We need a small electric RC delta wing for people learning to fly at the weekend. It arrives ready to fly, they throw it by hand, it keeps itself level when they let go of the sticks, and it comes down on any patch of grass. A learner's throw is about 7 m/s and a learner's landing up to 8 m/s, often with the propeller in the grass, and that mustn't end the day. I'd like 130 g ready to fly, span no more than 480 mm because that's the class we sell in, and full control even in a 70 km/h dive. Plan on 20,000 a year.

It has to run on the 7.4 V pack we already buy: two cells, 600 mAh, 50 x 31 x 15 mm, 33 g, with whatever plug we order. They should get at least 20 minutes of gentle cruising and change the pack without tools. It binds to our present 2.4 GHz transmitter (100 mW, 2 dBi aerial, hears down to -100 dBm), and I want the link sound at 3 km in clear air so nobody loses one at the edge of sight. It ships in our standard carton, 550 x 550 x 80 mm inside. The customer can plug a few things together, but no glue.

Cost should be about 35 dollars out of the factory with the pack and without the transmitter, so watch the tooling and the handwork. We're an ordinary model and toy plant: presses for solid and foamed plastics, vacuum forming, printing, cutting tables, a small machine shop, sheet and wire benches, painting, a board line and hand assembly. The hobby trade around us supplies motors, servos, cells, carbon and hardware.

# The design

## What the throw, the dive and the landing ask

Positions are in mm: x aft from the root's leading edge, y outboard, z up from the root chord.

- **Throw.** The wing has about 0.115 m². At 129 g (1.27 N) and a lift coefficient of 0.7 it stalls at √(2 × 1.27 / (1.225 × 0.115 × 0.7)) = 5.1 m/s, below the 7 m/s throw.
- **Dive.** At 70 km/h the air's pressure is 232 Pa. A full pull-up lifts 0.7 × 232 × 0.115 = 19 N. Half of that, 89 mm out, bends the wing with 0.83 N m at the middle.
- **Landing.** Stopping from 8 m/s in 100 mm is 320 m/s², so the pack pushes forward with 0.033 × 320 = 11 N.

## A layout that balances without lead

| Choice | Taken | Alternative and why it loses |
|---|---|---|
| Propeller | at the nose | At the tail, 24 g of motor and propeller move 410 mm aft, and the balance point moves 24 × 410 / 129 = 76 mm. The margin is only 19 mm. |
| Airframe | solid bead foam, 20 g/l | Two plastic skins of 0.115 m² and 0.5 mm weigh about 120 g by themselves. |
| Steering | two elevons, fixed fins | A rudder adds a third servo, linkage and hinge, against the cost aim. |
| Upright fin | plugs in | Fixed, it makes the aircraft 110 mm tall. The carton has 80. |
| Landing | belly and two skids | The propeller's tip reaches 67 mm below the skids, so wheels would need longer legs than that. |

I estimate the balance at x = 102 and the neutral point at x = 121. The pack's centre is at x = 72. Placed on the balance point instead, it would move the balance 33 × 30 / 129 = 8 mm aft and leave 11 mm of margin.

## Foam that is both structure and packaging

Wing, belly, rear spine and skids are one moulding in expanded polypropylene, which springs back from knocks. The pockets for pack, boards, servos and leads are moulded in, which saves brackets and handwork. A 1.5 mm carbon rod in a groove stiffens the span. Bowing it into the groove uses about 300 of its 1,000 MPa, so alone it takes about π × 1.5³ / 32 × 700 MPa = 0.23 N m more, and the foam must carry the rest of the 0.83.

The pack's pocket is 0.6 to 0.7 mm a side narrower than the pack and grips it. A bulkhead stands ahead, and a rib in the cover sits 0.5 mm above it. The cover holds by three pairs of 5 x 3 magnets and lifts off by its finger scoops.

## A propeller that may hit the ground

The 7 x 3.5 inch propeller sits on a short cone. A rubber ring, hooked over two screw heads, pulls it on with an estimated 16 N against about 3 N of thrust. A struck blade tips aside and the ring draws it back. A rigid nut would pass the blow to the 3 mm shaft.

## Elevons, from servo to hinge

Each elevon has 0.0066 m² and a mean chord of 28 mm. With a hinge-moment coefficient of 0.3, the dive asks 232 × 0.0066 × 0.028 × 0.3 = 0.013 N m, and bending the hinge film adds 0.004. The servo's arm is 10.5 long and the horn 17, so 45 degrees of servo gives asin(10.5 × sin 45° / 17) = 26 degrees of elevon.

| Axis | Needs | Has |
|---|---|---|
| Propeller | 0.024 N m at full throttle (estimate) | 2204 motor, 1,600 rpm/V: 0.033 steady; two 3 x 7 x 3 bearings |
| Each servo | 0.017 × 10.5 / 17 = 0.011 N m | 0.025 rated, 0.07 stalled |

With its arm at 45 degrees, a stalled servo pushes the rod with 0.07 / (0.0105 × cos 45°) = 9.4 N; the 1.2 mm wire buckles at 24 N.

A moulded-in hinge would have to be thinner than one 2 mm bead. I use 0.05 mm PET film across a 1 mm gap: at 26 degrees it strains 0.05 × 0.454 / 2 = 1.1%. The skids reach z = -19, about 5 mm below the horns and 3.6 below the servo guards.

## Who makes what at 20,000 a year

| Pieces | Material | Process and what it asks |
|---|---|---|
| Wing, cover, fin, elevons | foam (EPP, 20 g/l) | bead moulding: draft, blunt edges |
| Tip fins, inner lid | foam (EPP) | die cut: flat shapes, cheap dies |
| Hinge films | PET | die cut |
| Motor mount | PA6 | injection moulded, with a slide for the arms' holes |
| Canopy | black paint | primed and sprayed on the cover through a mask |
| Horns, retainers, servo guards, controller case | ABS | injection moulded, thin even walls |
| Propeller hub | aluminium 6061-T6 | turned, cross drilled, tapped |
| Pushrods | stainless steel 304 | bent wire |
| Flight controller, receiver | FR4 | board line |

The cost aim decides several of these. Tip fins are cut, not moulded. Tip fin, film, horn, retainer, guard and pushrod each have one shape for both sides, which halves their tools. Motor, speed controller, servos, carbon, magnets, plugs, fuse and fasteners are bought.

## Current, signals and leads

The most the aircraft draws is 7.5 A for the motor and 1 A for the regulator. A slim 3 A plug would overheat, so I use an XT30 rated at 15 A. The speed controller is also a 15 A type and supplies 5 V to the boards and servos.

The flight controller holds the gyro and sits square to the line of flight in a moulded seat. The receiver stands on edge at the bay's right wall, its aerial's bare 31 mm tip straight behind the spar. Fixed leads pass round the pack, never over it. Each servo lead has a turn of slack, so the cased controller lifts out with its plugs.

## Building and mending it

1. Glue spar, magnets and motor mount to the wing.
2. Swing each rod's Z-bend through its servo arm on the bench. Glue in the servo, then slide the elevon's connector on to the rod.
3. Lay the films, fit retainers, clamp the connectors at neutral, then glue on guards and tip fins.
4. Fit the motor and speed controller, already soldered together, then the hub, boards and leads.
5. Solder the fuse to the pack on the bench. Add lid, pack, cover and fin, and last the propeller and ring.

The guards and servos are held by contact cement, which peels when a servo is changed.

## Check against the brief

| Target | Verdict |
|---|---|
| 130 g | To be tested; worked at 129. Bought parts with listed weights are 80, foam 27, the rest 22. Foam of 28 g/l would add 27 × 8 / 20 = 11 g, and a canopy of 2.4 cm³ of ASA 2.5 g, about 142 in all. Weight, wing, pack stop and balance must be proved with the 20 g/l foam. |
| Span 480 | Met: 475 over the tip fins |
| Carton 550 x 550 x 80 | Met: 475 x 429 x 56 with fin and propeller off; both lie beside the wing |
| 7.4 V pack, no tools | Met: the 50 x 31 x 15 pack presses into a pocket 50.2 long; magnets hold the cover, an XT30 the leads |
| Customer uses no glue | Met: fin, propeller and ring go on by hand |
| Throw at 7 m/s | To be tested; stall worked at 5.1 |
| Self-levelling | To be tested; gyro and accelerometer fitted |
| Control at 70 km/h | To be tested; servo torque has a factor of two, but the foam's 0.6 N m over the open bay must be worked out and load tested, with a thicker spar if it fails |
| Landing at 8 m/s | To be tested; pack stop estimated good for 25 N against 11, and a blade struck in the grass should tip off at about 1 N |
| 20 minutes | To be tested; at an estimated 1 A, 80% of the pack lasts 29 |
| 3 km | To be tested; 20 + 4 - 110 = -86 dBm arrives, 14 dB to spare. Binding isn't shown: the receiver's code must be matched to the transmitter's protocol |
| 35 dollars | Not costed; served by the shared shapes, die cutting and moulded-in pockets. Parts, tools and handwork must be priced, and cycle times set against 20,000 a year |

Points that stay open:

- Foam density is critical. One gram a litre more adds 1.4 g, which uses up the 1 g to spare. The moulder must state his tolerance; if it is wider, foam must come out of the cover's 7.5 mm wall. At 40 g/l the foam weighs 54 g and the aircraft 156, with the balance further aft.
- The receiver's 100 mW into a 2 dBi aerial radiates 22 dBm. For markets that allow 20 it must be set to 63 mW, which isn't in the model yet and leaves the link back 12 dB to spare. The transmitter radiates the same 22; the buyer must say whether it can be turned down.
## A fused pack and a locked propeller

The aircraft has no switch. The speed controller cuts off at low voltage or a stall, throttle is cut on loss of signal, and the XT30 isolates. None of that stops a crushed pack lead from burning, so a 10 A fuse sits on the front of the pack, between the cells and the red lead. It carries the 8.5 A that the aircraft draws at the most, and a short blows it. The thin balance lead has no fuse, as is usual on such packs, and can still burn if it is crushed. This stays open: it needs fuses in its red and white cores at the cells, or the buyer's consent, which isn't in yet.

Nor do the cut-offs keep the propeller still while the pack is plugged in, so the flight controller locks the motor until the learner arms it at zero throttle.

design.py (build123d, millimetres) builds the pieces and their assembly, and ends with product, the parts list, where each made piece names the folder of its shop programs. Part 1 of 2:

FILE: design.py
"""X runs aft from the root of the leading edge, y to the right wing, z up from the root chord."""
import functools
import math

from build123d import *


DRAFT = 1.5  # of the foam mouldings
FINE_DRAFT = 1  # of the small plastic mouldings
GLUE = 0.05  # bond line
INSIDE_R = 0.5  # in the corners of the small plastic mouldings
PLAY = 0.25  # a side, between two mouldings
FOAM_DENSITY = 20  # g a litre
FOAM_GRADE = f"expanded polypropylene (EPP), {FOAM_DENSITY} g/l, beads of 2 mm"

# Wing
ROOT_Y, TIP_Y = 21, 228
TIP_NOSE_X, TIP_NOSE_Z = 159, 6
HINGE_IN, HINGE_OUT = Vector(341, 24, 4.5), Vector(224, 226, 7.7)  # the right hinge, on the top face
AIRFOIL = [(0, 0), (0.002, 0.8), (0.25, 1.5), (0.6, 0.85), (1, 0)]  # control points: share of the chord, share of the bulge
BULGE_TOP = (10.2, 3.3)  # at the root, at the tip
BULGE_UNDER = (8.3, 2.4)
EDGE_T = (5, 4)  # thickness at the hinge
HINGE_GAP = 1  # the film's free width: 1.1% of strain and 4 N mm at full throw
NOSE_X = 2  # the face that the motor mount bears on
TAIL_X, TAIL_CORNER_X, TAIL_T = 402, 387, 3
CROWN = [(1, 0), (0.96, 0.72), (0.4, 1.24)]  # control points of half the fuselage's section
BACK = [(-9.5, 19, 19), (5, 24.5, 25), (25, 29.5, 31), (55, 33, 35.5), (95, 34, 36.5), (145, 33, 33.5), (200, 29, 28), (250, 23.5, 22),
        (285, 18, 18.2), (325, 12, 13.7), (365, 6.5, 8.7), (TAIL_X, 1.5, 3.2)]  # x, half width and height of cover and spine
BELLY = [(0, 20, 9), (30, 26, 13), (70, 29, 15), (120, 29, 15), (170, 27, 13.5), (220, 22, 11), (265, 15, 7.5), (310, 6, 1)]
SEAM_X = 250  # between cover and spine
SKID_X, SKID_KNEE_X, SKID_Y, SKID_W, SKID_Z = (224, 274), 256, 127, 10, -19  # ahead of each horn and 5 deeper; it lands on these and the belly
VENT_D, VENT_DEPTH = 3, 0.3  # marks of the moulds' steam vents
WING_VENTS = [(134, 175), (165, 215), (188, 172), (213, 215), (267, 124), (278, 28)]
SPAR_X, SPAR_D, SPAR_REACH, SPAR_Z = 172, 1.5, 205, (-8, 3.5)  # heights at the middle and the ends

# Bay: from x, to x, half width at the rim, floor
RIM_Z = 13
NOSE_BLOCK = (NOSE_X, 39, 19.5, 8)  # its top carries the mount's arms
WIRE_WAY = (13, 42, 9, 0.5)
BATTERY_POCKET = (46.4, 97.6, 15.3, -7)  # as long as the pack, and 0.6 a side narrower where it grips
BULKHEAD = (36, 48, -12.5, 3.5)  # from x, to x, from y, to y: with the pocket's wall it stops the pack at 25 N, and the pack's leads pass beside it
SHELVES = (38.5, 104, 24, -1)  # the fixed leads run beside and behind the pack
NECK = (95, 130, 11, -4)
BOARD_BAY = (123, 226, 15.3, NECK[3])
CASE_SEAT = (129.8, 160.2, 13.2, -6)  # it sets the flight controller square to the line of flight
RECEIVER_NOOK = (142, 186, 17.3, NECK[3])
LID_REBATE = (115, 228.5, 18, 7)
LEAD_POCKET = (187, 217, 25.5, 3)
FINGER_HOLES = [(119, 15), (196, 22)]  # x, diameter
LEAD_HOLE_X, LEAD_HOLE_Y, LEAD_HOLE = 191, 21.5, 6.5
LEAD_GROOVE_W, LEAD_GROOVE_Z = 4, 0.5
MAGNET_D, MAGNET_T, FIN_MAGNET_D, FIN_MAGNET_T = 5, 3, 3, 1  # 6 N a pair on the cover and 1.2 on the fin
COVER_MAGNETS = [(110, 22, 11.4), (110, -22, 11.4), (238, 0, 8.9)]  # where each pair meets

# Cover
COVER_NOSE_X, COVER_NOSE_R = -8, 2.5  # 2 behind the turning bell
COVER_NOTCH_X, COVER_NOTCH_Z = 5.3, 10.3  # clears the mount's cheeks
ARCH_R = 13
MOUNT_ROOM, BATTERY_ROOM = (-20, 40, 20.2, 11), (36, 103, 25.3, 18)  # from x, to x, half width, ceiling
COVER_WALL, COVER_HOLLOW_X, MAGNET_BOSS_D = 7.5, (30, 226), 12
LUG = (197, 216, 20.5, 24.8, 5)  # from x, to x, from y, to y, underside
PACK_RIB_L, PACK_RIB_W, PACK_RIB_PLAY = 36, 11, 0.5  # it keeps the pack down in its pocket
SCOOP_X, SCOOP_Y, SCOOP_R, SCOOP_BLEND = 81, 42, 13, 5
LID_T, LID_PLAY, LID_NOTCH_Y = 2, 0.4, 10
LID_NIB_X, LID_NIB, LID_NIB_W = (134, 222), 0.6, 4  # two pairs of nibs wedge it in its rebate

# Fins
FIN_ROOT, FIN_HEEL = (284.5, 17.5), (TAIL_X, 2.5)  # x, z: the ends of the seat
FIN_TIP_X, FIN_TOP, FIN_TOP_R = (410, 447), 91, 0.6
FIN_T, FIN_EDGE = (9, 4), 2.8  # a blunt trailing edge, so that beads fill it
FIN_BLUNT = 2.5  # off the point of its root, which beads would not fill
FIN_TAB = (313, 338, 4.8, 3.5)  # from x, to x, thickness, underside
FIN_MAGNET_X = (297, 357)
TIP_FIN_T, TIP_FIN_CANT = 3, 22
TIP_FIN = [(TIP_NOSE_X - 2, 0), (213, 17.5), (245, 17.5), (238, -2.8), (182, -3.3)]  # x, height along the slant

# Elevons and linkage. In a hinge's frame x runs aft from the hinge, y along it from the horn, z up from the top face
ELEVON_T, ELEVON_EDGE, ELEVON_TAPER, ELEVON_BEVEL = 4, 3, 10, 30
ELEVON_IN, ELEVON_OUT = Vector(385, 25.5, HINGE_IN.Z), Vector(247, 225, HINGE_OUT.Z)  # ends of the trailing edge
STRIP_T, STRIP_L = 0.5, round((ELEVON_OUT - ELEVON_IN).length) - 1  # it keeps the soft elevon from twisting
ELEVON_VENT_X, ELEVON_VENTS = 10, (-53, 12, 37, 60, 90)
FILM_W, FILM_T, FILM_ENDS = 16, 0.05, (-99, 123)  # a film on primed foam is the hinge, since the moulds fill no web under 3
FILM_SLOT, FILM_RAMP = 3, 15  # the horn's tab passes the slot, and its retainer holds the film down on both sides
HORN_ALONG = 103
HORN_T, HORN_TAB, HORN_TAB_TOP = 1.4, (4.5, 10.5), 5
HORN_FOOT, HORN_FOOT_W, HORN_FOOT_T = (3.4, 17), 10, 1.2
HORN_RIB_X, HORN_RIB_H = (6.4, 7.8), 7  # against a knock from the side
HORN_HOLES, HORN_HOLE_D, HORN_TIP_R = [(0, -17), (1.6, -12.5)], 2.2, 2.8
RETAINER_L, RETAINER_W, RETAINER_T = 11, 8, 1
ROD_L, ROD_D, ROD_JOG, ROD_BEND, ROD_HOOK, ROD_SPARE, ROD_CHAMFER = 90, 1.2, 2.2, 1.5, 4, 6, 0.3
STOPPER_D, STOPPER_L, STOPPER_STEM_L, STOPPER_PLAY, STOPPER_SCREW_L = 4, 4.7, 4, 0.15, 3
STOPPER_HOLE, STOPPER_LEAD_IN = 1.5, 0.3
STOPPER_FACE, NUT_AF, NUT_T = HORN_T / 2 + STOPPER_PLAY, 4, 1.6
SERVO_L, SERVO_T, SERVO_H, SERVO_EARS = 20, 8.3, 16.5, 27.4  # a 4.3 g sub-micro servo
SERVO_TOP, SERVO_COLLAR, SERVO_EAR_Z, SERVO_SPLINE = -5.5, 2.4, -10, 3.9  # along its shaft, from the arm's plane
SERVO_LEAD_Z = -19
ARM_L, ARM_T, ARM_HUB_D = 10.5, 1.2, 6
SERVO_Z = HORN_HOLES[0][1] + ARM_L
PAD_Z = SERVO_Z - SERVO_T / 2 - GLUE  # the flat under the wing that carries the guard
GUARD_X, GUARD_W, GUARD_T = (-20, 14), 19, 1  # from the servo's shaft
BLISTER_W, BLISTER_H = 10.8, 10.6
SERVO_RANGE, ELEVON_RANGE = 45, 26

# Motor and propeller. In the motor's frame z runs forward from the mounting face
THRUST_Z = 2.5
WALL_T, MOUNT_W, MOUNT_R = 2, 43, 1.5
MOUNT_SHOULDER_Z, MOUNT_CHEEK_Z = -3, 3.2
MOUNT_ARM_X, MOUNT_WEB_X, MOUNT_ARM_T, MOUNT_GAP = 30, 12.5, 1.7, 19
MOUNT_JAW_X, MOUNT_JAW_W, MOUNT_JAW_Z = 18, 26, -6.5
MOUNT_HOLES = [(8.5, 13, 3.4), (21, 14.5, 3.4), (27, 14.5, 1.3)]  # x, y, diameter
BOSS_L, BOSS_D, EAR_PITCH, PILOT_HOLE = 6, 6.4, 35, 1.75
MOTOR_SCREW = (2.2, 8)  # two diameters of full thread in the boss
COLLAR_D, TUBE_D, EAR_T = 12.6, 9, 1.6
SHAFT_BORE, SHAFT_D, SHAFT_Z = 3, 2.97, (-4.3, 21)
BEARING_D, BEARING_W, BEARING_Z = 7, 3, (-2.6, 7.4)
CLIP_GROOVE, CLIP_T = 2.3, 0.6
STATOR_D, STATOR_T, STATOR_Z, COIL_OVER, TEETH, POLES = 22, 4, 5, 1.7, 12, 14  # size 2204
BELL_D, BELL_Z, BELL_WALL, BELL_CAP = 27.9, (4, 13), 1.1, 1.5
HUB_Z, HUB_D, HUB_L, POST_Z, POST_D, POST_L = 13.5, 9, 5.5, 3, 2, 6
SPIGOT_D, SPIGOT_TIP_D, SPIGOT_L = 4.9, 3.4, 1.5  # a cone: a struck blade tips off it at about 1 N, and the ring draws it back
POST_PITCH, HUB_CHAMFER = 0.4, 0.3
PROP_D, PROP_HUB_D, PROP_HUB_T, PROP_BORE, PROP_ANGLE = 178, 11, 5, 5, 35
BLADE = [(3, 7, 0, 4.6, 0), (10, 10.5, 0, 4.2, 14), (18, 16, 0.6, 2.8, 29), (28, 19.5, 1.5, 2.2, 27), (40, 19, 2, 1.9, 20), (53, 16.5, 1.8, 1.5, 15), (66, 13.5, 1, 1.2, 12),
         (78, 10, 0, 1, 10), (PROP_D / 2, 4.5, -1.8, 0.7, 9)]  # radius, chord, lead, thickness, twist: 89 of pitch outside the root
RING_CORD = 2.2  # 2.5 before it is stretched by a quarter; it then holds the propeller with 16 N against 3.2 of thrust
RING_WAY = [(1.4, 6.3, -2.05), (6.4, 6.3, 5.3), (7.1, 3.2, 8.2)]  # corners of a quarter, from behind a post to over a blade
FLY = 72.7  # height of the root chord when the lower blade's tip is at z = 0

# Electrics
BATTERY, BATTERY_X = (50, 31, 15), 72
FUSE, FUSE_Y, FUSE_Z = (3, 6.4, 3), 11, 5  # on the front of the pack, between the balance lead and the pack's corner
ESC, ESC_X = (36, 5, 15), 62
TAPE = (20, 12, 1)
PCB_T = 1
FC, FC_X = (26, 22), 145
CASE_WALL, CASE_PLAY, CASE_UNDER, CASE_OVER = 1.2, 0.2, 2.5, 3.9  # the header's tails stand 2 under the board
CASE_RIB_X, CASE_RIB_W, CASE_RIB_LAP = 4, 1.1, 0.7  # four ribs in the lid press the board on its pad
BOARD_PAD = (12, 20, 3)  # squeezed by 0.5, it takes up the board's 0.1 of scatter
TONGUE_L, TONGUE_H, TONGUE_PLAY, TONGUE_AT = 4, 1.2, 0.1, -5  # three on the lid find notches in the tray
CASE_FLOOR_Z, CASE_TOP_Z = -PCB_T / 2 - CASE_UNDER - CASE_WALL, PCB_T / 2 + CASE_OVER + CASE_WALL  # from the seam
RX, RX_X = (37, 16), 161.5
PICO_PITCH, PICO_H, PICO_BACK, PICO_REACH, PICO_HOLE, PICO_PLUG_L = 1.25, 3.5, 1.05, 4.45, 0.5, 4  # Molex PicoBlade 53048 and 51021
PICO_MATED, PICO_FLANGE, PICO_TAIL = 2.6, 0.7, 2.3  # the plug's flange stands outside the case, where a fingernail takes it
CORE_D, THREE_CORES = 0.7, ("orange", "red", "brown")  # signal, 5 V and ground, on pins 1, 2 and 3
TWIST_STEPS = 6  # of a lead's way, over which it turns on edge for the receiver's upright sockets
PLUG_GRIP = 0.04  # by which a plug is wider than its socket
HEADER_PITCH, HEADER_BAR, HEADER_PIN, HEADER_HOLE, HEADER_PLUG_L = 2.54, 1.5, 0.64, 1, 14  # 2.54 mm angled pin header and servo plug
HEADER_TAIL, HEADER_KEY, HEADER_PLUG_W = 3, 0.8, 7.9  # a JR servo plug's housing; its two chamfers key it in the lid's window
# Sockets: x and y of the middle pin on the board, and the way the mouth faces
FC_HEADER = (7.5, -7, 0)
FC_SOCKETS = {"left servo": (10.2, 1.1, 0), "right servo": (10.2, 7.7, 0), "receiver": (-10.2, 4, 180)}  # their mouths stand through the case's wall
RX_SOCKET, RX_SENSE = (14.1, -4.6, 0), (14.1, 1.5, 0)
RX_AERIAL, RX_SCREEN, AERIAL_HOLE = (10.7, -1), (10.7, -3.8), 0.8  # core and screen of the aerial's coaxial cable
AERIAL_D, AERIAL_TIP = 1.13, 31  # a quarter of a wave is bared of its screen
POWER_PLUG, POWER_PLUG_AT, POWER_PITCH = (10, 10.2, 5.2), (66, 20.7), 5  # XT30, on edge on the shelf beside the pack; a slimmer red plug bears 3 A only
BALANCE_PLUG, BALANCE_PLUG_AT = (7.5, 9.8, 4), (31, 6.3)  # JST XH, three pins, on edge ahead of the pack

LOW = (Align.CENTER, Align.CENTER, Align.MIN)
HIGH = (Align.CENTER, Align.CENTER, Align.MAX)
SIDES = (-1, 1)  # left, right


def tan(degrees):
    return math.tan(math.radians(degrees))


def between(ends, share):
    return ends[0] + (ends[1] - ends[0]) * share


def on_side(point, side):
    return Vector(point.X, side * point.Y, point.Z)


def hinge_point(y):
    return between((HINGE_IN, HINGE_OUT), (y - HINGE_IN.Y) / (HINGE_OUT.Y - HINGE_IN.Y))


def hinge_frame(side):
    along = (HINGE_OUT - HINGE_IN).normalized()
    aft = along.cross(Vector(0, 0, 1)).normalized()
    return Plane(on_side(HINGE_IN + along * HORN_ALONG, side), on_side(aft, side), on_side(aft.cross(along), side))


def tip_frame(side):
    """The canted face of a wing tip: x aft, y up the slant, z toward the left."""
    return Plane((0, side * TIP_Y, TIP_NOSE_Z), (1, 0, 0), (0, -1, side * tan(TIP_FIN_CANT)))


def seat_z(x):
    return between((FIN_ROOT[1], FIN_HEEL[1]), (x - FIN_ROOT[0]) / (FIN_HEEL[0] - FIN_ROOT[0]))


def block(x0, x1, y0, y1, z0, z1, radius=0, draft=DRAFT, on=Plane.XY):
    """A pad or pocket: a rectangle at z0 that narrows by its draft on the way to z1."""
    with BuildPart(mode=Mode.PRIVATE) as pad:
        with BuildSketch(on.offset(z0) if z1 > z0 else on.offset(z0).reverse()):
            with Locations(((x0 + x1) / 2, (y0 + y1) / 2 * (1 if z1 > z0 else -1))):
                Rectangle(x1 - x0, abs(y1 - y0))
        extrude(amount=abs(z1 - z0), taper=draft)
        if radius:
            fillet(pad.edges().filter_by(lambda e: abs((e % 0).dot(on.z_dir)) > 0.1), radius)
    return pad.part


def pin(x, y, z0, z1, d, draft=DRAFT):
    """A round pocket that is d across at z1 and widens toward z0."""
    with BuildPart(mode=Mode.PRIVATE) as cone:
        with Locations(Plane((x, y, z1), z_dir=(0, 0, z0 - z1))):
            Cone(d / 2, d / 2 + abs(z1 - z0) * tan(draft), abs(z1 - z0), align=LOW)
    return cone.part


def wing_corners(y):
    """x and z of the nose, and of the top, middle and underside of the hinge face, at that place along the span."""
    share = (y - ROOT_Y) / (TIP_Y - ROOT_Y)
    x, top, nose_z = hinge_point(y).X - HINGE_GAP / 2, hinge_point(y).Z + 0.1, TIP_NOSE_Z * share
    return (TIP_NOSE_X * share, nose_z), (x - 0.15, top), (x, nose_z), (x - 0.1, top - between(EDGE_T, share))


def airfoil(nose, end, bulge):
    return [(between((nose[0], end[0]), s), between((nose[1], end[1]), s) + bulge * f) for s, f in AIRFOIL]


@functools.cache
def wing_panels():
    with BuildPart(mode=Mode.PRIVATE) as panels:
        for y in (-TIP_Y - 4, -ROOT_Y, ROOT_Y, TIP_Y + 4):
            nose, top, middle, under = wing_corners(abs(y))
            share = (abs(y) - ROOT_Y) / (TIP_Y - ROOT_Y)
            with BuildSketch(Plane.XZ.offset(-y)):
                with BuildLine():
                    Bezier(*airfoil(nose, top, between(BULGE_TOP, share)))
                    Polyline(top, middle, under)
                    Bezier(*airfoil(nose, under, -between(BULGE_UNDER, share))[::-1])
                make_face()
        loft(ruled=True)
        split(bisect_by=tip_frame(1))
        split(bisect_by=tip_frame(-1), keep=Keep.BOTTOM)
    return panels.part


def hull(rows, way):
    with BuildPart(mode=Mode.PRIVATE) as body:
        for x, half, high in rows:
            side = [(half * a, way * high * b) for a, b in CROWN]
            with BuildSketch(Plane.YZ.offset(x)):
                with BuildLine():
                    Bezier(*side, *[(-a, b) for a, b in reversed(side)])
                    Line((-half, 0), (half, 0))
                make_face()
        loft()
    return body.part


@functools.cache
def back():
    return hull(BACK, 1)


def tail():
    """The fixed part of the trailing edge between the elevons."""
    _, top, _, under = wing_corners(ROOT_Y)
    with BuildPart(mode=Mode.PRIVATE) as stub:
        with BuildSketch():
            Polygon((top[0] - 8, -ROOT_Y), (TAIL_CORNER_X, -ROOT_Y), (TAIL_X + 1, 0), (TAIL_CORNER_X, ROOT_Y), (top[0] - 8, ROOT_Y), align=None)
        extrude(amount=EDGE_T[0], both=True, taper=DRAFT)
        with BuildSketch(Plane.XZ):
            Polygon((top[0] - 5, top[1] - 1), (under[0] - 5, under[1] + 0.2), under, (TAIL_X, -TAIL_T * 0.6), (TAIL_X, TAIL_T * 0.3), top, align=None)
        extrude(amount=2 * ROOT_Y, both=True, mode=Mode.INTERSECT)
    return stub.part


def spine():
    with BuildPart(mode=Mode.PRIVATE) as ridge:
        add(back())
        split(bisect_by=Plane((SEAM_X, 0, 0), z_dir=(1, 0, -tan(FINE_DRAFT))))
        with BuildSketch(Plane.XZ):  # the fin's seat
            Polygon(*[(x, seat_z(x)) for x in (FIN_ROOT[0] - 0.5, TAIL_X + 5)], (TAIL_X + 5, 30), (FIN_ROOT[0] - 40, 30), align=None)
        extrude(amount=ROOT_Y, both=True, mode=Mode.SUBTRACT)
    return ridge.part


def skid(side):
    """A runner along the line of flight"""
    with BuildPart(mode=Mode.PRIVATE) as runner:
        with BuildSketch(Plane.XZ.offset(-side * SKID_Y)) as profile:
            Polygon((SKID_X[0], 2), (SKID_KNEE_X, SKID_Z), (SKID_X[1] + 1, SKID_Z), (SKID_X[1] + 1, 2), align=None)
            fillet(profile.vertices().sort_by(Axis.X)[1], 15)
        extrude(amount=SKID_W, both=True)
        add(block(SKID_X[0] - 5, SKID_X[1], side * (SKID_Y - SKID_W / 2), side * (SKID_Y + SKID_W / 2), 2.5, SKID_Z - 1, 3, 3), mode=Mode.INTERSECT)
    return runner.part


def vent_mark(point):
    """The ball that leaves a dimple in a top face."""
    radius = (VENT_D ** 2 / 4 + VENT_DEPTH ** 2) / (2 * VENT_DEPTH)
    with BuildPart(mode=Mode.PRIVATE) as ball:
        with Locations(Vector(point) + Vector(0, 0, radius - VENT_DEPTH)):
            Sphere(radius, rotation=(0, -90, 90))
    return ball.part


@functools.cache
def wing_body():
    """The airframe's outside: panels, tail, spine, belly, the block under the mount, the pads round the servos and the skids."""
    with BuildPart(mode=Mode.PRIVATE) as body:
        add(wing_panels())
        add(tail())
        add(spine())
        add(hull(BELLY, -1))
        add(block(0, NOSE_BLOCK[1], -NOSE_BLOCK[2], NOSE_BLOCK[2], 0.2, NOSE_BLOCK[3]))
        for side in SIDES:
            add(block(GUARD_X[0] - ROD_L - 8, GUARD_X[1] - ROD_L + 6, side * (SERVO_LEAD_Z - 10), side * (GUARD_W / 2 + 6.5), SERVO_Z, PAD_Z, 4, 45, hinge_frame(side)))
            add(skid(side))
        with BuildSketch(Plane.XZ):  # the nose face
            Polygon((NOSE_X, 0), (NOSE_X + 20 * tan(FINE_DRAFT), 20), (-5, 20), (-5, -20), (NOSE_X + 20 * tan(FINE_DRAFT), -20), align=None)
        extrude(amount=2 * ROOT_Y, both=True, mode=Mode.SUBTRACT)
    return body.part


@functools.cache
def wing_pockets_above():
    with BuildPart(mode=Mode.PRIVATE) as front:
        for x0, x1, half, floor in (WIRE_WAY, SHELVES):
            add(block(x0, x1, -half, half, RIM_Z, floor, 2.5))
        add(block(*BULKHEAD, SHELVES[3] - 1, RIM_Z + 1, 1.5), mode=Mode.SUBTRACT)
    pockets = [front.part, *[block(x0, x1, -half, half, RIM_Z, floor, 2.5) for x0, x1, half, floor in (BATTERY_POCKET, NECK, BOARD_BAY, CASE_SEAT, LID_REBATE, LEAD_POCKET)]]
    pockets.append(block(*RECEIVER_NOOK[:2], 0, RECEIVER_NOOK[2], RIM_Z, RECEIVER_NOOK[3], 1.5))
    pockets.append(block(0, MOUNT_ARM_X + 1, -MOUNT_W / 2 - 0.3, MOUNT_W / 2 + 0.3, RIM_Z, NOSE_BLOCK[3]))
    pockets += [pin(x, y, z + 3, z - MAGNET_T, MAGNET_D + GLUE) for x, y, z in COVER_MAGNETS]
    pockets += [pin(x, 0, seat_z(x) + 3, seat_z(x) - FIN_MAGNET_T, FIN_MAGNET_D + GLUE) for x in FIN_MAGNET_X]
    half = FIN_TAB[2] / 2  # the slot's draft pinches the tab
    pockets.append(block(FIN_TAB[0] - 0.5, FIN_TAB[1] + 0.5, -half, half, FIN_ROOT[1], FIN_TAB[3] - 0.5, draft=0.6))
    for side in SIDES:  # lands for the hinge films, which blend into the top
        run = 0.5 + 1.5 / tan(FILM_RAMP)
        pockets.append(block(-FILM_W / 2 - run, HINGE_GAP + run, side * (FILM_ENDS[0] - run), side * (FILM_ENDS[1] + run), 1.5, 0, draft=90 - FILM_RAMP, on=hinge_frame(side)))
        pockets += [vent_mark(wing_panels().find_intersection_points(Axis((x, side * y, RIM_Z), (0, 0, -1)))[0][0]) for x, y in WING_VENTS]
    return pockets


def servo_lead_exit(side):
    return hinge_frame(side).from_local_coords((SERVO_T / 2 - SERVO_L - ROD_L, side * SERVO_LEAD_Z, SERVO_Z))


def spar_line(drop=0):
    return [(-SPAR_REACH, SPAR_Z[1] - drop), (0, SPAR_Z[0] - drop), (SPAR_REACH, SPAR_Z[1] - drop)]


@functools.cache
def wing_pockets_below():
    """Finger holes, and the seats of servos, leads, spar and the mount's jaw"""
    low = -max(row[2] for row in BELLY) - 1
    pockets = [pin(x, 0, low, NECK[3] + 0.5, d, 4) for x, d in FINGER_HOLES]
    pockets.append(block(0, MOUNT_JAW_X + 1, -MOUNT_JAW_W / 2 - 0.6, MOUNT_JAW_W / 2 + 0.6, low, MOUNT_JAW_Z))
    for side in SIDES:
        frame, floor, mouth = hinge_frame(side), SERVO_Z + SERVO_T / 2, PAD_Z - 4
        rear, middle = SERVO_T / 2 - ROD_L, (SERVO_T - SERVO_L) / 2 - ROD_L
        pockets.append(block(GUARD_X[0] - ROD_L - 0.5, GUARD_X[1] - ROD_L + 0.5, -GUARD_W / 2 - 0.5, GUARD_W / 2 + 0.5, mouth, PAD_Z, 2, on=frame))
        pockets.append(block(rear - SERVO_L - 0.4, rear + 0.4, side * (SERVO_TOP - SERVO_H - 0.4), side * (SERVO_TOP + SERVO_COLLAR), mouth, floor, on=frame))
        pockets.append(block(middle - SERVO_EARS / 2 - 0.6, middle + SERVO_EARS / 2 + 0.6, side * (SERVO_EAR_Z - 1.3), side * (SERVO_EAR_Z + 1.3), mouth, floor, on=frame))
        pockets.append(block(-ROD_L - ARM_L, -ROD_L + ARM_L, -BLISTER_W / 2 + GUARD_T, BLISTER_W / 2 - GUARD_T, mouth, floor, on=frame))
        hole, start = Vector(LEAD_HOLE_X, side * LEAD_HOLE_Y), Vector(servo_lead_exit(side).X, servo_lead_exit(side).Y)
        pockets.append(block(0, (start - hole).length + 1.5, -LEAD_GROOVE_W / 2 - 0.4, LEAD_GROOVE_W / 2 + 0.4, low, LEAD_GROOVE_Z, on=Plane(hole, start - hole, (0, 0, 1))))
        pockets.append(pin(hole.X, hole.Y, low, LEAD_POCKET[3] + 0.5, LEAD_HOLE))
    with BuildPart(mode=Mode.PRIVATE) as groove:
        for y, z in spar_line(-SPAR_D / 2):
            with BuildSketch(Plane.XZ.offset(-y * (1 + 1 / SPAR_REACH))):
                half, depth = SPAR_D / 2 + GLUE, 9
                with Locations((SPAR_X, z)):
                    Polygon((half, 0), (-half, 0), (-half - depth * tan(DRAFT), -depth), (half + depth * tan(DRAFT), -depth), align=None)
        loft(ruled=True)
    return pockets + [groove.part]


@functools.cache
def make_wing():
    with BuildPart() as wing:
        add(wing_body())
        for pocket in wing_pockets_above() + wing_pockets_below():
            add(pocket, mode=Mode.SUBTRACT)
    return wing.part


@functools.cache
def cover_body():
    with BuildPart(mode=Mode.PRIVATE) as body:
        add(back())
        split(bisect_by=Plane((SEAM_X - PLAY, 0, 0), z_dir=(-1, 0, -tan(FINE_DRAFT))))
        split(bisect_by=Plane((COVER_NOSE_X, 0, 0), z_dir=(1, 0, -tan(FINE_DRAFT))))
        fillet(body.faces().sort_by(Axis.X)[0].edges().sort_by(Axis.Z)[-1], COVER_NOSE_R)
        for side in SIDES:  # finger scoops
            add(pin(SCOOP_X, side * SCOOP_Y, 3 * RIM_Z, -1, 2 * SCOOP_R, 3), mode=Mode.SUBTRACT)
        fillet([face.edges().sort_by(Axis.Z)[-1] for face in body.faces().filter_by(GeomType.CONE)], SCOOP_BLEND)
    return body.part


@functools.cache
def cover_underside():
    """What shapes the cover from below: the wing's top less the two lugs and the pack's rib, the notch, the arch, the rooms and the magnets' pockets."""
    rib = block(BATTERY_X - PACK_RIB_L / 2, BATTERY_X + PACK_RIB_L / 2, -PACK_RIB_W / 2, PACK_RIB_W / 2, 3 * RIM_Z, BATTERY_POCKET[3] + BATTERY[2] + PACK_RIB_PLAY, 3, 3)
    with BuildPart(mode=Mode.PRIVATE) as seat:
        with Locations((0, 0, GLUE)):
            add(wing_panels())
        add(rib, mode=Mode.SUBTRACT)
        for side in SIDES:
            add(block(*LUG[:2], side * LUG[2], side * LUG[3], RIM_Z, LUG[4], 1.5), mode=Mode.SUBTRACT)
    with BuildPart(mode=Mode.PRIVATE) as arch:
        with BuildSketch(Plane.YZ.offset(MOUNT_ROOM[0])):
            with Locations((0, THRUST_Z)):
                Circle(ARCH_R)
        extrude(amount=BATTERY_ROOM[0] - MOUNT_ROOM[0] + 8)
        split(bisect_by=Plane.XY.offset(COVER_NOTCH_Z - 2))
    with BuildPart(mode=Mode.PRIVATE) as hollow:
        add(hull([(x, half - COVER_WALL, high - COVER_WALL) for x, half, high in BACK if COVER_NOTCH_X < x <= SEAM_X], 1))
        for x, way in zip(COVER_HOLLOW_X, (1, -1)):
            split(bisect_by=Plane((x, 0, 0), z_dir=(way, 0, -tan(10))))
        for x, y, z in COVER_MAGNETS[:2]:
            add(pin(x + 1, y, 3 * RIM_Z, -1, MAGNET_BOSS_D, 3), mode=Mode.SUBTRACT)
        add(rib, mode=Mode.SUBTRACT)
    with BuildPart(mode=Mode.PRIVATE) as room:
        add(block(*BATTERY_ROOM[:2], -BATTERY_ROOM[2], BATTERY_ROOM[2], LID_REBATE[3], BATTERY_ROOM[3], 5, 6))
        fillet(room.faces().sort_by(Axis.Z)[-1].edges(), 3)
        add(rib, mode=Mode.SUBTRACT)
    notch = block(MOUNT_ROOM[0], COVER_NOTCH_X + 0.3, -2 * ROOT_Y, 2 * ROOT_Y, -1, COVER_NOTCH_Z)
    nose = block(*MOUNT_ROOM[:2], -MOUNT_ROOM[2], MOUNT_ROOM[2], -1, MOUNT_ROOM[3], 2)
    return [seat.part, hollow.part, arch.part, room.part, notch, nose, *[pin(x, y, z - 2, z + MAGNET_T, MAGNET_D + GLUE) for x, y, z in COVER_MAGNETS]]


@functools.cache
def make_cover():
    with BuildPart() as cover:
        add(cover_body())
        for cut in cover_underside():
            add(cut, mode=Mode.SUBTRACT)
    return cover.part


@functools.cache
def make_inner_lid():
    x0, x1, half, _ = LID_REBATE
    with BuildPart() as lid:
        with BuildSketch() as outline:
            with Locations(((x0 + x1) / 2, 0)):
                Rectangle(x1 - x0 - 2 * LID_PLAY, 2 * (half - LID_PLAY))
            with Locations((sum(RECEIVER_NOOK[:2]) / 2, half)):  # the receiver stands through this notch
                Rectangle(RECEIVER_NOOK[1] - RECEIVER_NOOK[0], 2 * (half - LID_NOTCH_Y), mode=Mode.SUBTRACT)
            fillet(outline.vertices(), 2.5)
            for side in SIDES:
                with Locations(*[Location((x, side * (half - LID_PLAY)), 90 - 90 * side) for x in LID_NIB_X]):
                    Trapezoid(LID_NIB_W, LID_NIB, 45, align=(Align.CENTER, Align.MIN))
        extrude(amount=LID_T)
    return lid.part


@functools.cache
def fin_body():
    with BuildPart(mode=Mode.PRIVATE) as fin:
        for z, thick in zip((0, FIN_TOP), FIN_T):
            nose = between((FIN_ROOT[0], FIN_TIP_X[0]), (z - FIN_ROOT[1]) / (FIN_TOP - FIN_ROOT[1]))
            heel = between((FIN_HEEL[0], FIN_TIP_X[1]), (z - FIN_HEEL[1]) / (FIN_TOP - FIN_HEEL[1]))
            flank = airfoil((nose, 0), (heel - 0.1, FIN_EDGE / 2), thick / 2 - FIN_EDGE / 6)
            with BuildSketch(Plane.XY.offset(z)):
                with BuildLine():
                    Bezier(*flank)
                    Polyline(flank[-1], (heel, 0), (flank[-1][0], -FIN_EDGE / 2))
                    Bezier(*[(x, -y) for x, y in reversed(flank)])
                make_face()
        loft(ruled=True)
        fillet(fin.faces().sort_by(Axis.Z)[-1].edges().sort_by(SortBy.LENGTH)[-2:], FIN_TOP_R)
        split(bisect_by=Plane((FIN_ROOT[0], 0, FIN_ROOT[1]), z_dir=(FIN_ROOT[1] - FIN_HEEL[1], 0, FIN_HEEL[0] - FIN_ROOT[0])))
        with BuildSketch():
            x = FIN_ROOT[0] + FIN_BLUNT
            Polygon((x, 0), (x + 1.5, FIN_T[0] / 2), (FIN_ROOT[0] - 1, FIN_T[0] / 2), (FIN_ROOT[0] - 1, -FIN_T[0] / 2), (x + 1.5, -FIN_T[0] / 2), align=None)
        extrude(amount=FIN_TOP, mode=Mode.SUBTRACT)
        with BuildSketch(Plane.XZ):  # the tab
            x0, x1, thick, under = FIN_TAB
            Polygon((x0, seat_z(x0) + 1), (x0 + 1.5, under), (x1 - 1.5, under), (x1, seat_z(x1) + 1), align=None)
        extrude(amount=thick / 2, both=True, taper=DRAFT)
    return fin.part


def fin_pockets(reach=2):
    return [pin(x, 0, seat_z(x) - reach, seat_z(x) + FIN_MAGNET_T, FIN_MAGNET_D + GLUE, 0.6) for x in FIN_MAGNET_X]


@functools.cache
def make_fin():
    with BuildPart() as fin:
        add(fin_body())
        add(fin_pockets(), mode=Mode.SUBTRACT)
    return fin.part


@functools.cache
def make_tip_fin():
    with BuildPart() as fin:
        with BuildSketch() as outline:
            Polygon(*TIP_FIN[::-1], align=None)
            fillet(outline.vertices().sort_by(Axis.X)[1], 100)
            fillet(outline.vertices().filter_by(lambda v: v.X > TIP_FIN[1][0] - 1), 1)
            fillet(outline.vertices().sort_by(Axis.X)[0], 0.8)
        extrude(amount=TIP_FIN_T)
    return fin.part


def elevon_corners(side):
    """Inner and outer end of the hinge, then outer and inner end of the trailing edge, in the hinge's frame."""
    frame = hinge_frame(1)
    spots = [frame.to_local_coords(p) for p in (HINGE_IN, hinge_point(ELEVON_OUT.Y), ELEVON_OUT, ELEVON_IN)]
    return [Vector(max(p.X, HINGE_GAP / 2), side * p.Y) for p in spots]


def edge_frame(side):
    """On the top of the trailing edge, at its middle: x aft, y along it."""
    outer, inner = elevon_corners(side)[2:]
    return Plane((outer + inner) / 2, ((outer - inner) * side).cross(Vector(0, 0, 1)), (0, 0, 1))


def horn_slot():
    return block(HORN_TAB[0] - PLAY, HORN_TAB[1] + PLAY, -HORN_T / 2 - PLAY, HORN_T / 2 + PLAY, -ELEVON_T - 0.5, 0)


def elevon_vents(side):
    return [vent_mark((ELEVON_VENT_X, side * y, 0)) for y in ELEVON_VENTS]


@functools.cache
def elevon(side):
    with BuildPart() as flap:
        with BuildSketch(Plane.XY.reverse()):
            Polygon(*[(p.X, -p.Y) for p in elevon_corners(side)[::-side]], align=None)
        extrude(amount=ELEVON_T, taper=FINE_DRAFT)
        split(bisect_by=Plane((HINGE_GAP / 2, 0, -0.6), z_dir=(1, 0, tan(ELEVON_BEVEL))))  # room to swing down
        edge = edge_frame(side)
        split(bisect_by=Plane(edge.origin - Vector(0, 0, ELEVON_EDGE), z_dir=Vector(0, 0, ELEVON_TAPER) - edge.x_dir * (ELEVON_T - ELEVON_EDGE)))
        add([horn_slot(), *elevon_vents(side)], mode=Mode.SUBTRACT)
    return flap.part


def make_left_elevon():
    return elevon(-1)


def make_right_elevon():
    return elevon(1)


def make_edge_strip():
    with BuildPart() as strip:
        with Locations((STRIP_T / 2, 0, 0)):
            Box(STRIP_T, STRIP_L, ELEVON_EDGE, align=HIGH)
    return strip.part


def make_hinge_film():
    with BuildPart() as film:
        with BuildSketch() as outline:
            with Locations((0, sum(FILM_ENDS) / 2)):
                Rectangle(FILM_W, FILM_ENDS[1] - FILM_ENDS[0])
            with Locations((HORN_TAB[0] - PLAY, 0)):
                Rectangle(FILM_W, FILM_SLOT, align=(Align.MIN, Align.CENTER), mode=Mode.SUBTRACT)
            fillet(outline.vertices(), 0.5)
        extrude(amount=FILM_T)
    return film.part


def make_spar():
    with BuildPart() as spar:
        with BuildLine(Plane.YZ) as line:
            FilletPolyline(*spar_line(), radius=300)
        with BuildSketch(Plane(line.line @ 0, z_dir=line.line % 0)):
            Circle(SPAR_D / 2)
        sweep()
    return spar.part


def magnet(d, thick):
    with BuildPart() as disc:
        Cylinder(d / 2, thick, align=LOW)
        chamfer(disc.edges().filter_by(GeomType.CIRCLE), 0.15)
    return disc.part


def make_cover_magnet():
    return magnet(MAGNET_D, MAGNET_T)


def make_fin_magnet():
    return magnet(FIN_MAGNET_D, FIN_MAGNET_T)


def mount_holes(top):
    with BuildPart(mode=Mode.PRIVATE) as pins:
        for x, y, d in MOUNT_HOLES:
            with Locations(*[(x, side * y, NOSE_BLOCK[3] - 1) for side in SIDES]):
                Cylinder(d / 2, top - NOSE_BLOCK[3] + 1, align=LOW)
    return pins.part


def make_motor_mount():
    top, under, rear = NOSE_BLOCK[3] + MOUNT_ARM_T, MOUNT_JAW_Z - MOUNT_ARM_T, Plane.YZ.offset(NOSE_X)
    face = Plane((NOSE_X - WALL_T, 0, THRUST_Z), (0, 1, 0), (-1, 0, 0))
    with BuildPart() as mount:
        with BuildSketch(Plane(rear.origin, (0, -1, 0), (-1, 0, 0))) as wall:
            half = [(MOUNT_JAW_W / 2 + 1.5, under - 0.2), (MOUNT_W / 2, MOUNT_SHOULDER_Z), (MOUNT_W / 2, top + 0.4)]
            Polygon(*half, *[(-y, z) for y, z in reversed(half)], align=None)
            fillet(wall.vertices(), MOUNT_R)
        extrude(amount=WALL_T, taper=FINE_DRAFT)
        add(block(-NOSE_BLOCK[2], NOSE_BLOCK[2], NOSE_BLOCK[3] - 0.1, top + 0.1, 0, MOUNT_ARM_X - NOSE_X, draft=0.6, on=rear))  # the two arms and their web
        add(block(-MOUNT_JAW_W / 2, MOUNT_JAW_W / 2, under, MOUNT_JAW_Z + 0.1, 0, MOUNT_JAW_X - NOSE_X, draft=0.6, on=rear))  # the jaw under the nose
        fillet(mount.edges().filter_by(Axis.Y).filter_by(lambda e: abs(e.center().X - NOSE_X) < GLUE and MOUNT_JAW_Z <= e.center().Z <= NOSE_BLOCK[3]), INSIDE_R)
        for side in SIDES:  # cheeks
            add(block(side * (NOSE_BLOCK[2] - 0.1), side * (MOUNT_W / 2 - 0.4), MOUNT_CHEEK_Z, top - 0.4, 0, COVER_NOTCH_X - NOSE_X - 0.3, draft=FINE_DRAFT, on=rear))
        with BuildSketch(Plane.XY.offset(THRUST_Z)) as gap:
            Polygon((MOUNT_WEB_X, -MOUNT_GAP / 2), (MOUNT_ARM_X + 1, -MOUNT_GAP / 2 - 0.4), (MOUNT_ARM_X + 1, MOUNT_GAP / 2 + 0.4), (MOUNT_WEB_X, MOUNT_GAP / 2), align=None)
            fillet(gap.vertices().group_by(Axis.X)[0], 4)
        extrude(amount=top, mode=Mode.SUBTRACT)
        with Locations(face):
            with GridLocations(EAR_PITCH, 0, 2, 1):
                Cone(BOSS_D / 2, BOSS_D / 2 - BOSS_L * tan(FINE_DRAFT), BOSS_L, align=LOW)
            Cone(COLLAR_D / 2 - 0.7, COLLAR_D / 2 - 0.7 - BOSS_L * tan(FINE_DRAFT), BOSS_L - 0.2, align=LOW)  # the collar that pilots the motor
        fillet([edge for wire in mount.faces().filter_by(Plane.YZ).sort_by(SortBy.AREA).filter_by(lambda f: f.center().X < NOSE_X - 1)[-1].inner_wires() for edge in wire.edges()], INSIDE_R)
        with Locations(face):
            Box(EAR_PITCH - BOSS_D / 2, 1.2, BOSS_L / 2, align=LOW)  # ribs between collar and bosses
            Cone(TUBE_D / 2 + 0.1, TUBE_D / 2 + 0.1 + BOSS_L * tan(0.6), BOSS_L, align=LOW, mode=Mode.SUBTRACT)
            Cylinder(BEARING_D / 2 - 0.3, 2 * WALL_T, mode=Mode.SUBTRACT)  # air way
            with GridLocations(EAR_PITCH, 0, 2, 1):
                Cone(PILOT_HOLE / 2 - 2 * BOSS_L * tan(0.6), PILOT_HOLE / 2, 2 * BOSS_L, mode=Mode.SUBTRACT)
        add(mount_holes(top + 1), mode=Mode.SUBTRACT)
    return mount.part


def make_motor_base():
    front = BEARING_Z[1] + BEARING_W
    with BuildPart() as base:
        with BuildSketch():
            Circle(STATOR_D / 2 - 1.5)
            SlotCenterToCenter(EAR_PITCH, BOSS_D + 0.6)
            with GridLocations(EAR_PITCH, 0, 2, 1):
                Circle(1.2, mode=Mode.SUBTRACT)
            with Locations((0, -STATOR_D / 2 + 1.5)):  # the phase wires leave here
                RectangleRounded(6.5, 8, 1, mode=Mode.SUBTRACT)
        extrude(amount=EAR_T)
        with Locations((0, 0, BEARING_Z[0])):
            Cylinder(TUBE_D / 2, front - BEARING_Z[0], align=LOW)
        chamfer(base.edges().group_by(Axis.Z)[0], 0.3)
        Cylinder(BEARING_D / 2 - 0.6, 3 * front, mode=Mode.SUBTRACT)
        with Locations(*[(0, 0, z) for z in BEARING_Z]):
            Cylinder(BEARING_D / 2, BEARING_W, align=LOW, mode=Mode.SUBTRACT)
    return base.part


def make_motor_stator():
    with BuildPart() as stator:
        with BuildSketch(Plane.XY.offset(STATOR_Z)):
            Circle(STATOR_D / 2)
            Circle(STATOR_D / 2 - 0.7, mode=Mode.SUBTRACT)
            with PolarLocations(STATOR_D / 2, TEETH, 180 / TEETH):
                Rectangle(2, 1.4, mode=Mode.SUBTRACT)
            Circle(TUBE_D / 2 + 1.2)
            with PolarLocations((STATOR_D + TUBE_D) / 4, TEETH):
                Rectangle((STATOR_D - TUBE_D) / 2 - 0.6, 1.3)
            Circle(TUBE_D / 2, mode=Mode.SUBTRACT)
        extrude(amount=STATOR_T)
    return stator.part


def make_motor_winding():
    inner, outer = TUBE_D / 2 + 1.25, STATOR_D / 2 - 0.95
    with BuildPart() as coil:
        for r, wide in ((inner, 2.8), (outer, 4.2)):
            with BuildSketch(Plane.YZ.offset(r)):
                with Locations((0, STATOR_Z + STATOR_T / 2)):
                    RectangleRounded(wide, STATOR_T + 2 * COIL_OVER, 1.3)
        loft()
        with Locations((outer, 0, STATOR_Z)):
            Box(STATOR_D, 1.3, STATOR_T, align=LOW, mode=Mode.SUBTRACT)
    with BuildPart() as winding:
        with BuildSketch(Plane.XY.offset(STATOR_Z - COIL_OVER + 0.4)):  # the links from coil to coil
            Circle(inner + 0.8)
            Circle(inner - 0.6, mode=Mode.SUBTRACT)
        extrude(amount=0.7)
        with PolarLocations(0, TEETH):
            add(coil.part)
    return winding.part


def make_motor_bearing():
    with BuildPart() as bearing:  # 683ZZ
        Cylinder(BEARING_D / 2, BEARING_W, align=LOW)
        Cylinder(SHAFT_BORE / 2, BEARING_W, align=LOW, mode=Mode.SUBTRACT)
        with BuildSketch(Plane.XY, Plane.XY.offset(BEARING_W)):  # the shields lie below the rings
            Circle(BEARING_D / 2 - 0.5)
            Circle(SHAFT_D / 2 + 0.6, mode=Mode.SUBTRACT)
        extrude(amount=0.15, both=True, mode=Mode.SUBTRACT)
    return bearing.part


def make_motor_bell():
    bore, cap = BELL_D / 2 - BELL_WALL, BELL_Z[1] - BELL_CAP
    with BuildPart() as bell:
        with BuildSketch(Plane.XZ):
            Polygon((0, SHAFT_Z[0]), (SHAFT_D / 2, SHAFT_Z[0]), (SHAFT_D / 2, BEARING_Z[1] + BEARING_W + 0.05), (2.1, BEARING_Z[1] + BEARING_W + 0.05), (4, cap),
                    (bore - 0.8, cap), (bore, cap - 0.8), (bore, BELL_Z[0]), (BELL_D / 2, BELL_Z[0]), (BELL_D / 2, cap), (BELL_D / 2 - BELL_CAP, BELL_Z[1]),
                    (4, BELL_Z[1]), (3.5, HUB_Z), (SHAFT_D / 2, HUB_Z), (SHAFT_D / 2, SHAFT_Z[1] - 0.3), (SHAFT_D / 2 - 0.3, SHAFT_Z[1]), (0, SHAFT_Z[1]), align=None)
            with Locations((CLIP_GROOVE / 2, BEARING_Z[0] - 0.05)):
                Rectangle(1, CLIP_T + 0.05, align=(Align.MIN, Align.MAX), mode=Mode.SUBTRACT)
        revolve(axis=Axis.Z)
        with BuildSketch(Plane.XY.offset(cap)) as windows:  # six air windows between the spokes
            Circle(STATOR_D / 2)
            Circle(5.2, mode=Mode.SUBTRACT)
            with PolarLocations(STATOR_D / 3, 6):
                Rectangle(STATOR_D / 2, 2, mode=Mode.SUBTRACT)
            fillet(windows.vertices(), 1)
        extrude(amount=BELL_CAP, mode=Mode.SUBTRACT)
        with BuildSketch(Plane.XY.offset(STATOR_Z - 0.3)):  # fourteen magnets
            with PolarLocations(STATOR_D / 2 + 0.3, POLES):
                Rectangle(bore - STATOR_D / 2, 4, align=(Align.MIN, Align.CENTER))
        extrude(amount=STATOR_T + 0.6)
    return bell.part


def make_motor_clip():
    with BuildPart() as clip:  # DIN 6799 2.3
        with BuildSketch():
            Circle(3)
            Circle(CLIP_GROOVE / 2, mode=Mode.SUBTRACT)
            Polygon((0, -0.9), (3.5, -1.6), (3.5, 1.6), (0, 0.9), align=None, mode=Mode.SUBTRACT)
        extrude(amount=CLIP_T)
    return clip.part


def make_propeller_hub():
    with BuildPart() as hub:
        with BuildSketch(Plane.XZ) as half:
            bore, top = SHAFT_BORE / 2, HUB_L + SPIGOT_L
            Polygon((bore, 0), (HUB_D / 2, 0), (HUB_D / 2, HUB_L), (SPIGOT_D / 2, HUB_L), (SPIGOT_TIP_D / 2, top), (bore, top), align=None)
            chamfer([v for v in half.vertices() if v.Y < POST_Z or v.X > SPIGOT_D / 2 + HUB_CHAMFER], HUB_CHAMFER)
        revolve(axis=Axis.Z)
        with Locations(Location((0, 0, POST_Z), (90, 0, 0))):  # M2 for the two posts
            Cylinder(POST_D / 2, HUB_D + 1, mode=Mode.SUBTRACT)
    return hub.part

def pan_screw(d, length, head_d, head_h, point):
    with BuildPart() as screw:
        with BuildSketch(Plane.XZ) as half:
            Polygon((0, -length), (point[0] / 2, -length), (d / 2, point[1] - length), (d / 2, 0), (head_d / 2, 0), (head_d / 2, head_h), (0, head_h), align=None)
            fillet(half.vertices().group_by(Axis.Y)[-1].sort_by(Axis.X)[-1], 0.85)
        revolve(axis=Axis.Z)
        with BuildSketch(Plane.XY.offset(head_h)):
            Rectangle(d, 0.45)
            Rectangle(0.45, d)
        extrude(amount=-0.9, mode=Mode.SUBTRACT)
    return screw.part


def make_post_screw():
    return pan_screw(POST_D, POST_L, 4, 1.6, (1.5, 0.25))


def make_motor_screw():
    return pan_screw(*MOTOR_SCREW, 4.2, 1.8, (0.4, 1.75))


def make_propeller():
    with BuildPart() as blade:
        for r, chord, lead, thick, twist in BLADE:
            with BuildSketch(Plane.YZ.offset(r)):
                with BuildLine():
                    for face in (0.65, -0.65):
                        Bezier((chord / 2, 0), (chord / 2, face * thick), (-chord / 3, face * thick), (-chord / 2, 0))
                face = make_face(mode=Mode.PRIVATE)
                with Locations(Location((lead, PROP_HUB_T / 2), twist)):
                    add(face)
        loft()
    with BuildPart() as propeller:
        Cylinder(PROP_HUB_D / 2, PROP_HUB_T, align=LOW, rotation=(0, 0, 90))
        with PolarLocations(0, 2):
            add(blade.part)
        Cylinder(PROP_BORE / 2, PROP_HUB_T, align=LOW, mode=Mode.SUBTRACT)
    return propeller.part


def make_propeller_ring():
    half = RING_WAY + [(x, -y, z) for x, y, z in reversed(RING_WAY)]
    with BuildPart() as ring:
        with BuildLine() as way:
            FilletPolyline(*half, *[(-x, -y, z) for x, y, z in half], radius=RING_CORD, close=True)
        first = way.wire()
        with BuildSketch(Plane(first @ 0, z_dir=first % 0)):
            Circle(RING_CORD / 2)
        sweep(path=first)
    return ring.part


def make_horn():
    (x, z), foot = HORN_HOLES[0], -ELEVON_T - HORN_FOOT_T
    with BuildPart() as horn:
        with BuildSketch() as blade:
            Polygon((HORN_FOOT[0] + 0.2, foot + 0.6), (x - HORN_TIP_R - 0.4, z + 1), (x - HORN_TIP_R + 0.3, z - HORN_TIP_R), (x + HORN_TIP_R - 0.8, z - HORN_TIP_R), (HORN_FOOT[1] - 0.2, foot + 0.6),
                    (HORN_TAB[1], foot + 0.6), (HORN_TAB[1], HORN_TAB_TOP), (HORN_TAB[0], HORN_TAB_TOP), (HORN_TAB[0], foot + 0.6), align=None)
            fillet(blade.vertices().filter_by(lambda v: v.Y < z + 2 or v.Y > 0), 1.8)
        extrude(amount=HORN_T / 2, both=True)
        for way in SIDES:  # the foot under the elevon, and its ribs
            add(block(*HORN_FOOT, foot, -ELEVON_T, 0, way * HORN_FOOT_W / 2, draft=FINE_DRAFT))
            reach = HORN_FOOT_W / 2 - 0.5
            rib = block(*HORN_RIB_X, foot - HORN_RIB_H - 1, foot + 0.5, 0, way * reach, draft=FINE_DRAFT)
            add(rib.split(Plane((0, foot - HORN_RIB_H, 0), z_dir=(0, reach, -way * HORN_RIB_H))))
        with Locations(*HORN_HOLES):
            Cylinder(HORN_HOLE_D / 2, 2 * HORN_T, mode=Mode.SUBTRACT)
    return horn.part


def retainer_plate():
    return block(-RETAINER_L / 2, RETAINER_L / 2, -RETAINER_W / 2, RETAINER_W / 2, 0, RETAINER_T, 0.8, 5)


def retainer_slot():
    x, y = (HORN_TAB[1] - HORN_TAB[0]) / 2 + PLAY, HORN_T / 2 + PLAY
    return block(-x, x, -y, y, 0, RETAINER_T, draft=3)


def make_horn_retainer():
    with BuildPart() as retainer:
        add(retainer_plate())
        add(retainer_slot(), mode=Mode.SUBTRACT)
    return retainer.part


def make_servo_case():
    """The shaft is z, the arm's plane z = 0."""
    middle = (SERVO_T - SERVO_L) / 2
    with BuildPart() as case:
        with Locations((middle, 0, SERVO_TOP)):
            Box(SERVO_L, SERVO_T, SERVO_H, align=HIGH)
        fillet(case.edges().filter_by(Axis.Z), 0.6)
        with BuildSketch(Plane.XY.offset(SERVO_EAR_Z)):
            with Locations((middle, 0)):
                RectangleRounded(SERVO_EARS, SERVO_T - 0.4, 0.8)
                with GridLocations(SERVO_EARS - 3.6, 0, 2, 1):
                    Circle(0.8, mode=Mode.SUBTRACT)
        extrude(amount=0.6, both=True)
        with BuildSketch(Plane.XY.offset(SERVO_TOP)):  # the gears' cover
            Circle(SERVO_T / 2 - 0.2)
            with Locations((-SERVO_T / 2, 0)):
                Circle(2.2)
        extrude(amount=SERVO_COLLAR)
        with Locations((0, 0, SERVO_TOP + SERVO_COLLAR)):
            Cylinder(SERVO_SPLINE / 2 + 0.05, 4, align=HIGH, mode=Mode.SUBTRACT)
    return case.part


def make_servo_arm():
    """Output shaft, arm and screw; the arm points to +x."""
    collar = SERVO_TOP + SERVO_COLLAR
    with BuildPart() as arm:
        with BuildSketch():
            Polygon((0, -ARM_HUB_D / 2 + 0.4), (ARM_L, -1.7), (ARM_L, 1.7), (0, ARM_HUB_D / 2 - 0.4), align=None)
            with Locations((ARM_L, 0)):
                Circle(1.7)
            with Locations((ARM_L, 0), (ARM_L - 2.5, 0), (ARM_L - 5, 0)):
                Circle(ROD_D / 2 + 0.05, mode=Mode.SUBTRACT)
        extrude(amount=ARM_T / 2, both=True)
        with Locations((0, 0, ARM_T / 2)):
            Cylinder(ARM_HUB_D / 2, ARM_T / 2 - collar - 0.1, align=HIGH)
            Cylinder(SERVO_SPLINE / 2, ARM_T / 2 - collar + 3.9, align=HIGH)
            Cylinder(1.6, 0.9, align=LOW)
    return arm.part


def make_pushrod():
    """From the hook behind the servo's arm, which lies at x = 0, to beyond the stopper."""
    with BuildPart() as rod:
        with BuildLine():
            FilletPolyline((-ROD_HOOK, -ROD_JOG), (0, -ROD_JOG), (0, ROD_JOG), (ROD_L + ROD_SPARE, ROD_JOG), radius=ROD_BEND)
        with BuildSketch(Plane((-ROD_HOOK, -ROD_JOG, 0), z_dir=(1, 0, 0))):
            Circle(ROD_D / 2)
        sweep()
        chamfer([face.edge() for face in rod.faces().filter_by(Plane.YZ)], ROD_CHAMFER)
    return rod.part


def make_stopper():
    """A pushrod connector on the horn, whose plane is z = 0: a barrel, and an M2 stem that turns in the horn."""
    with BuildPart() as stopper:
        with Locations((0, 0, STOPPER_FACE)):
            Cylinder(STOPPER_D / 2, STOPPER_L, align=LOW)
            Cylinder(POST_D / 2, STOPPER_STEM_L, align=HIGH)
        chamfer(stopper.edges().group_by(Axis.Z)[0], 0.2)
        for way in SIDES:  # the screw presses the rod on the floor of this countersunk hole
            with Locations(Plane((way * STOPPER_D / 2, 0, ROD_JOG + (STOPPER_HOLE - ROD_D) / 2), z_dir=(-way, 0, 0))):
                Cylinder(STOPPER_HOLE / 2, STOPPER_D, align=LOW, mode=Mode.SUBTRACT)
                Cone(STOPPER_HOLE / 2 + STOPPER_LEAD_IN, STOPPER_LEAD_IN, STOPPER_HOLE / 2, align=LOW, mode=Mode.SUBTRACT)
        with Locations((0, 0, ROD_JOG)):
            Cylinder(POST_D / 2, STOPPER_L, align=LOW, mode=Mode.SUBTRACT)
    return stopper.part


def make_stopper_nut():
    with BuildPart() as nut:
        with BuildSketch():
            RegularPolygon(NUT_AF / 2, 6, major_radius=False)
            Circle(POST_D / 2, mode=Mode.SUBTRACT)
        extrude(amount=NUT_T)
    return nut.part


def make_stopper_screw():
    with BuildPart() as screw:
        Cylinder(POST_D / 2, STOPPER_SCREW_L, align=HIGH)
        chamfer(screw.edges().group_by(Axis.Z)[0], 0.25)
        with BuildSketch():
            RegularPolygon(0.45, 6, major_radius=False)
        extrude(amount=-1.2, mode=Mode.SUBTRACT)
    return screw.part


def blister(inset):
    """The guard's hood, less inset all round; with an inset it runs out at the open rear and the flange."""
    front, rear, high = GUARD_X[0] + 2.5 + inset * 1.3, GUARD_X[1] + inset, BLISTER_H - inset
    with BuildPart(mode=Mode.PRIVATE) as hood:
        with BuildSketch(Plane.YZ.offset(GUARD_X[0])) as section:
            half = BLISTER_W / 2 - inset
            Polygon((-half, -inset), (half, -inset), (half - high * tan(3), high), (-half + high * tan(3), high), align=None)
            fillet(section.vertices().group_by(Axis.Y)[-1], 2.2 - inset)
        extrude(amount=rear - GUARD_X[0])
        with BuildSketch(Plane.XZ) as profile:
            Polygon((front - inset, -inset * 1.3), (rear + 5, -inset * 1.3), (rear + 5, high + 0.01), (front + high * 0.77, high + 0.01), align=None)
            fillet(profile.vertices().group_by(Axis.Y)[-1].sort_by(Axis.X)[0], 8 - inset)
        extrude(amount=BLISTER_W, both=True, mode=Mode.INTERSECT)
    return hood.part


def guard_body():
    with BuildPart(mode=Mode.PRIVATE) as body:
        add(block(*GUARD_X, -GUARD_W / 2, GUARD_W / 2, 0, GUARD_T, 2, 3))
        add(blister(0))
        split(bisect_by=Plane((GUARD_X[1] - 0.1, 0, 0), z_dir=(-1, 0, -tan(3))))
        flange = body.faces().filter_by(Plane.XY).sort_by(Axis.Z)[1]
        fillet(flange.edges().filter_by(lambda e: abs(e.center().Y) < BLISTER_W / 2 and e.center().X > GUARD_X[0] + 1), INSIDE_R)
    return body.part


def make_servo_guard():
    with BuildPart() as guard:
        add(guard_body())
        add(blister(GUARD_T), mode=Mode.SUBTRACT)
    return guard.part


def socket_place(spot):
    return Location((spot[0], spot[1], PCB_T), (0, 0, spot[2]))


def board(size, sockets):
    with BuildPart() as pcb:
        with BuildSketch():
            RectangleRounded(*size, 1)
            for (x, y, _), pins, pitch, hole in sockets:
                with Locations((x, y)):
                    with GridLocations(0, pitch, 1, pins):
                        Circle(hole / 2, mode=Mode.SUBTRACT)
        extrude(amount=PCB_T)
    return pcb.part


def make_flight_controller():
    return board(FC, [(FC_HEADER, 3, HEADER_PITCH, HEADER_HOLE), *[(spot, 3, PICO_PITCH, PICO_HOLE) for spot in FC_SOCKETS.values()]])


def make_receiver():
    return board(RX, [(RX_SOCKET, 3, PICO_PITCH, PICO_HOLE), (RX_SENSE, 2, PICO_PITCH, PICO_HOLE), *[((*spot, 0), 1, 1, AERIAL_HOLE) for spot in (RX_AERIAL, RX_SCREEN)]])


def pico_width(pins):
    return (pins - 1) * PICO_PITCH + 3


def pico_socket(pins):
    """Stands on z = 0 with its legs along y; the mouth faces +x."""
    wide = pico_width(pins)
    with BuildPart() as socket:
        with Locations(((PICO_REACH - PICO_BACK) / 2, 0)):
            Box(PICO_REACH + PICO_BACK, wide, PICO_H, align=LOW)
        with Locations((PICO_REACH, 0, PICO_H / 2)):
            Box(2 * PICO_MATED, wide - 1, PICO_H - 1, mode=Mode.SUBTRACT)
            with Locations((0, 0, PICO_H / 2)):  # key way
                Box(2 * PICO_MATED, 1, 1.2, mode=Mode.SUBTRACT)
        with GridLocations(0, PICO_PITCH, 1, pins):
            Cylinder(PICO_HOLE / 2 - 0.05, PICO_TAIL, align=HIGH)
    return socket.part


def pico_plug(pins):
    with BuildPart() as plug:
        with Locations((PICO_REACH - PICO_MATED + PICO_PLUG_L / 2, 0, PICO_H / 2)):
            Box(PICO_PLUG_L, pico_width(pins) - 1 + PLUG_GRIP, PICO_H - 1)
            with Locations(((PICO_PLUG_L - PICO_FLANGE) / 2, 0)):
                Box(PICO_FLANGE, pico_width(pins), PICO_H - 0.3)
            with Locations((0, 0, PICO_H / 2 - 0.3)):  # key
                Box(PICO_PLUG_L, 0.9, 0.4)
    return plug.part


def make_signal_socket():
    return pico_socket(3)


def make_signal_plug():
    return pico_plug(3)


def make_sense_socket():
    return pico_socket(2)


def make_sense_plug():
    return pico_plug(2)


def make_throttle_header():
    with BuildPart() as header:
        with Locations((HEADER_BAR + HEADER_PITCH / 2, 0)):
            Box(HEADER_PITCH, 3 * HEADER_PITCH, HEADER_PITCH, align=LOW)
        with GridLocations(0, HEADER_PITCH, 1, 3):
            with Locations((0, 0, (HEADER_PITCH + HEADER_PIN) / 2)):
                Box(HEADER_PIN, HEADER_PIN, (HEADER_PITCH + HEADER_PIN) / 2 + HEADER_TAIL, align=HIGH)
                Box(HEADER_BAR + HEADER_PITCH + 6, HEADER_PIN, HEADER_PIN, align=(Align.MIN, Align.CENTER, Align.MAX))
    return header.part
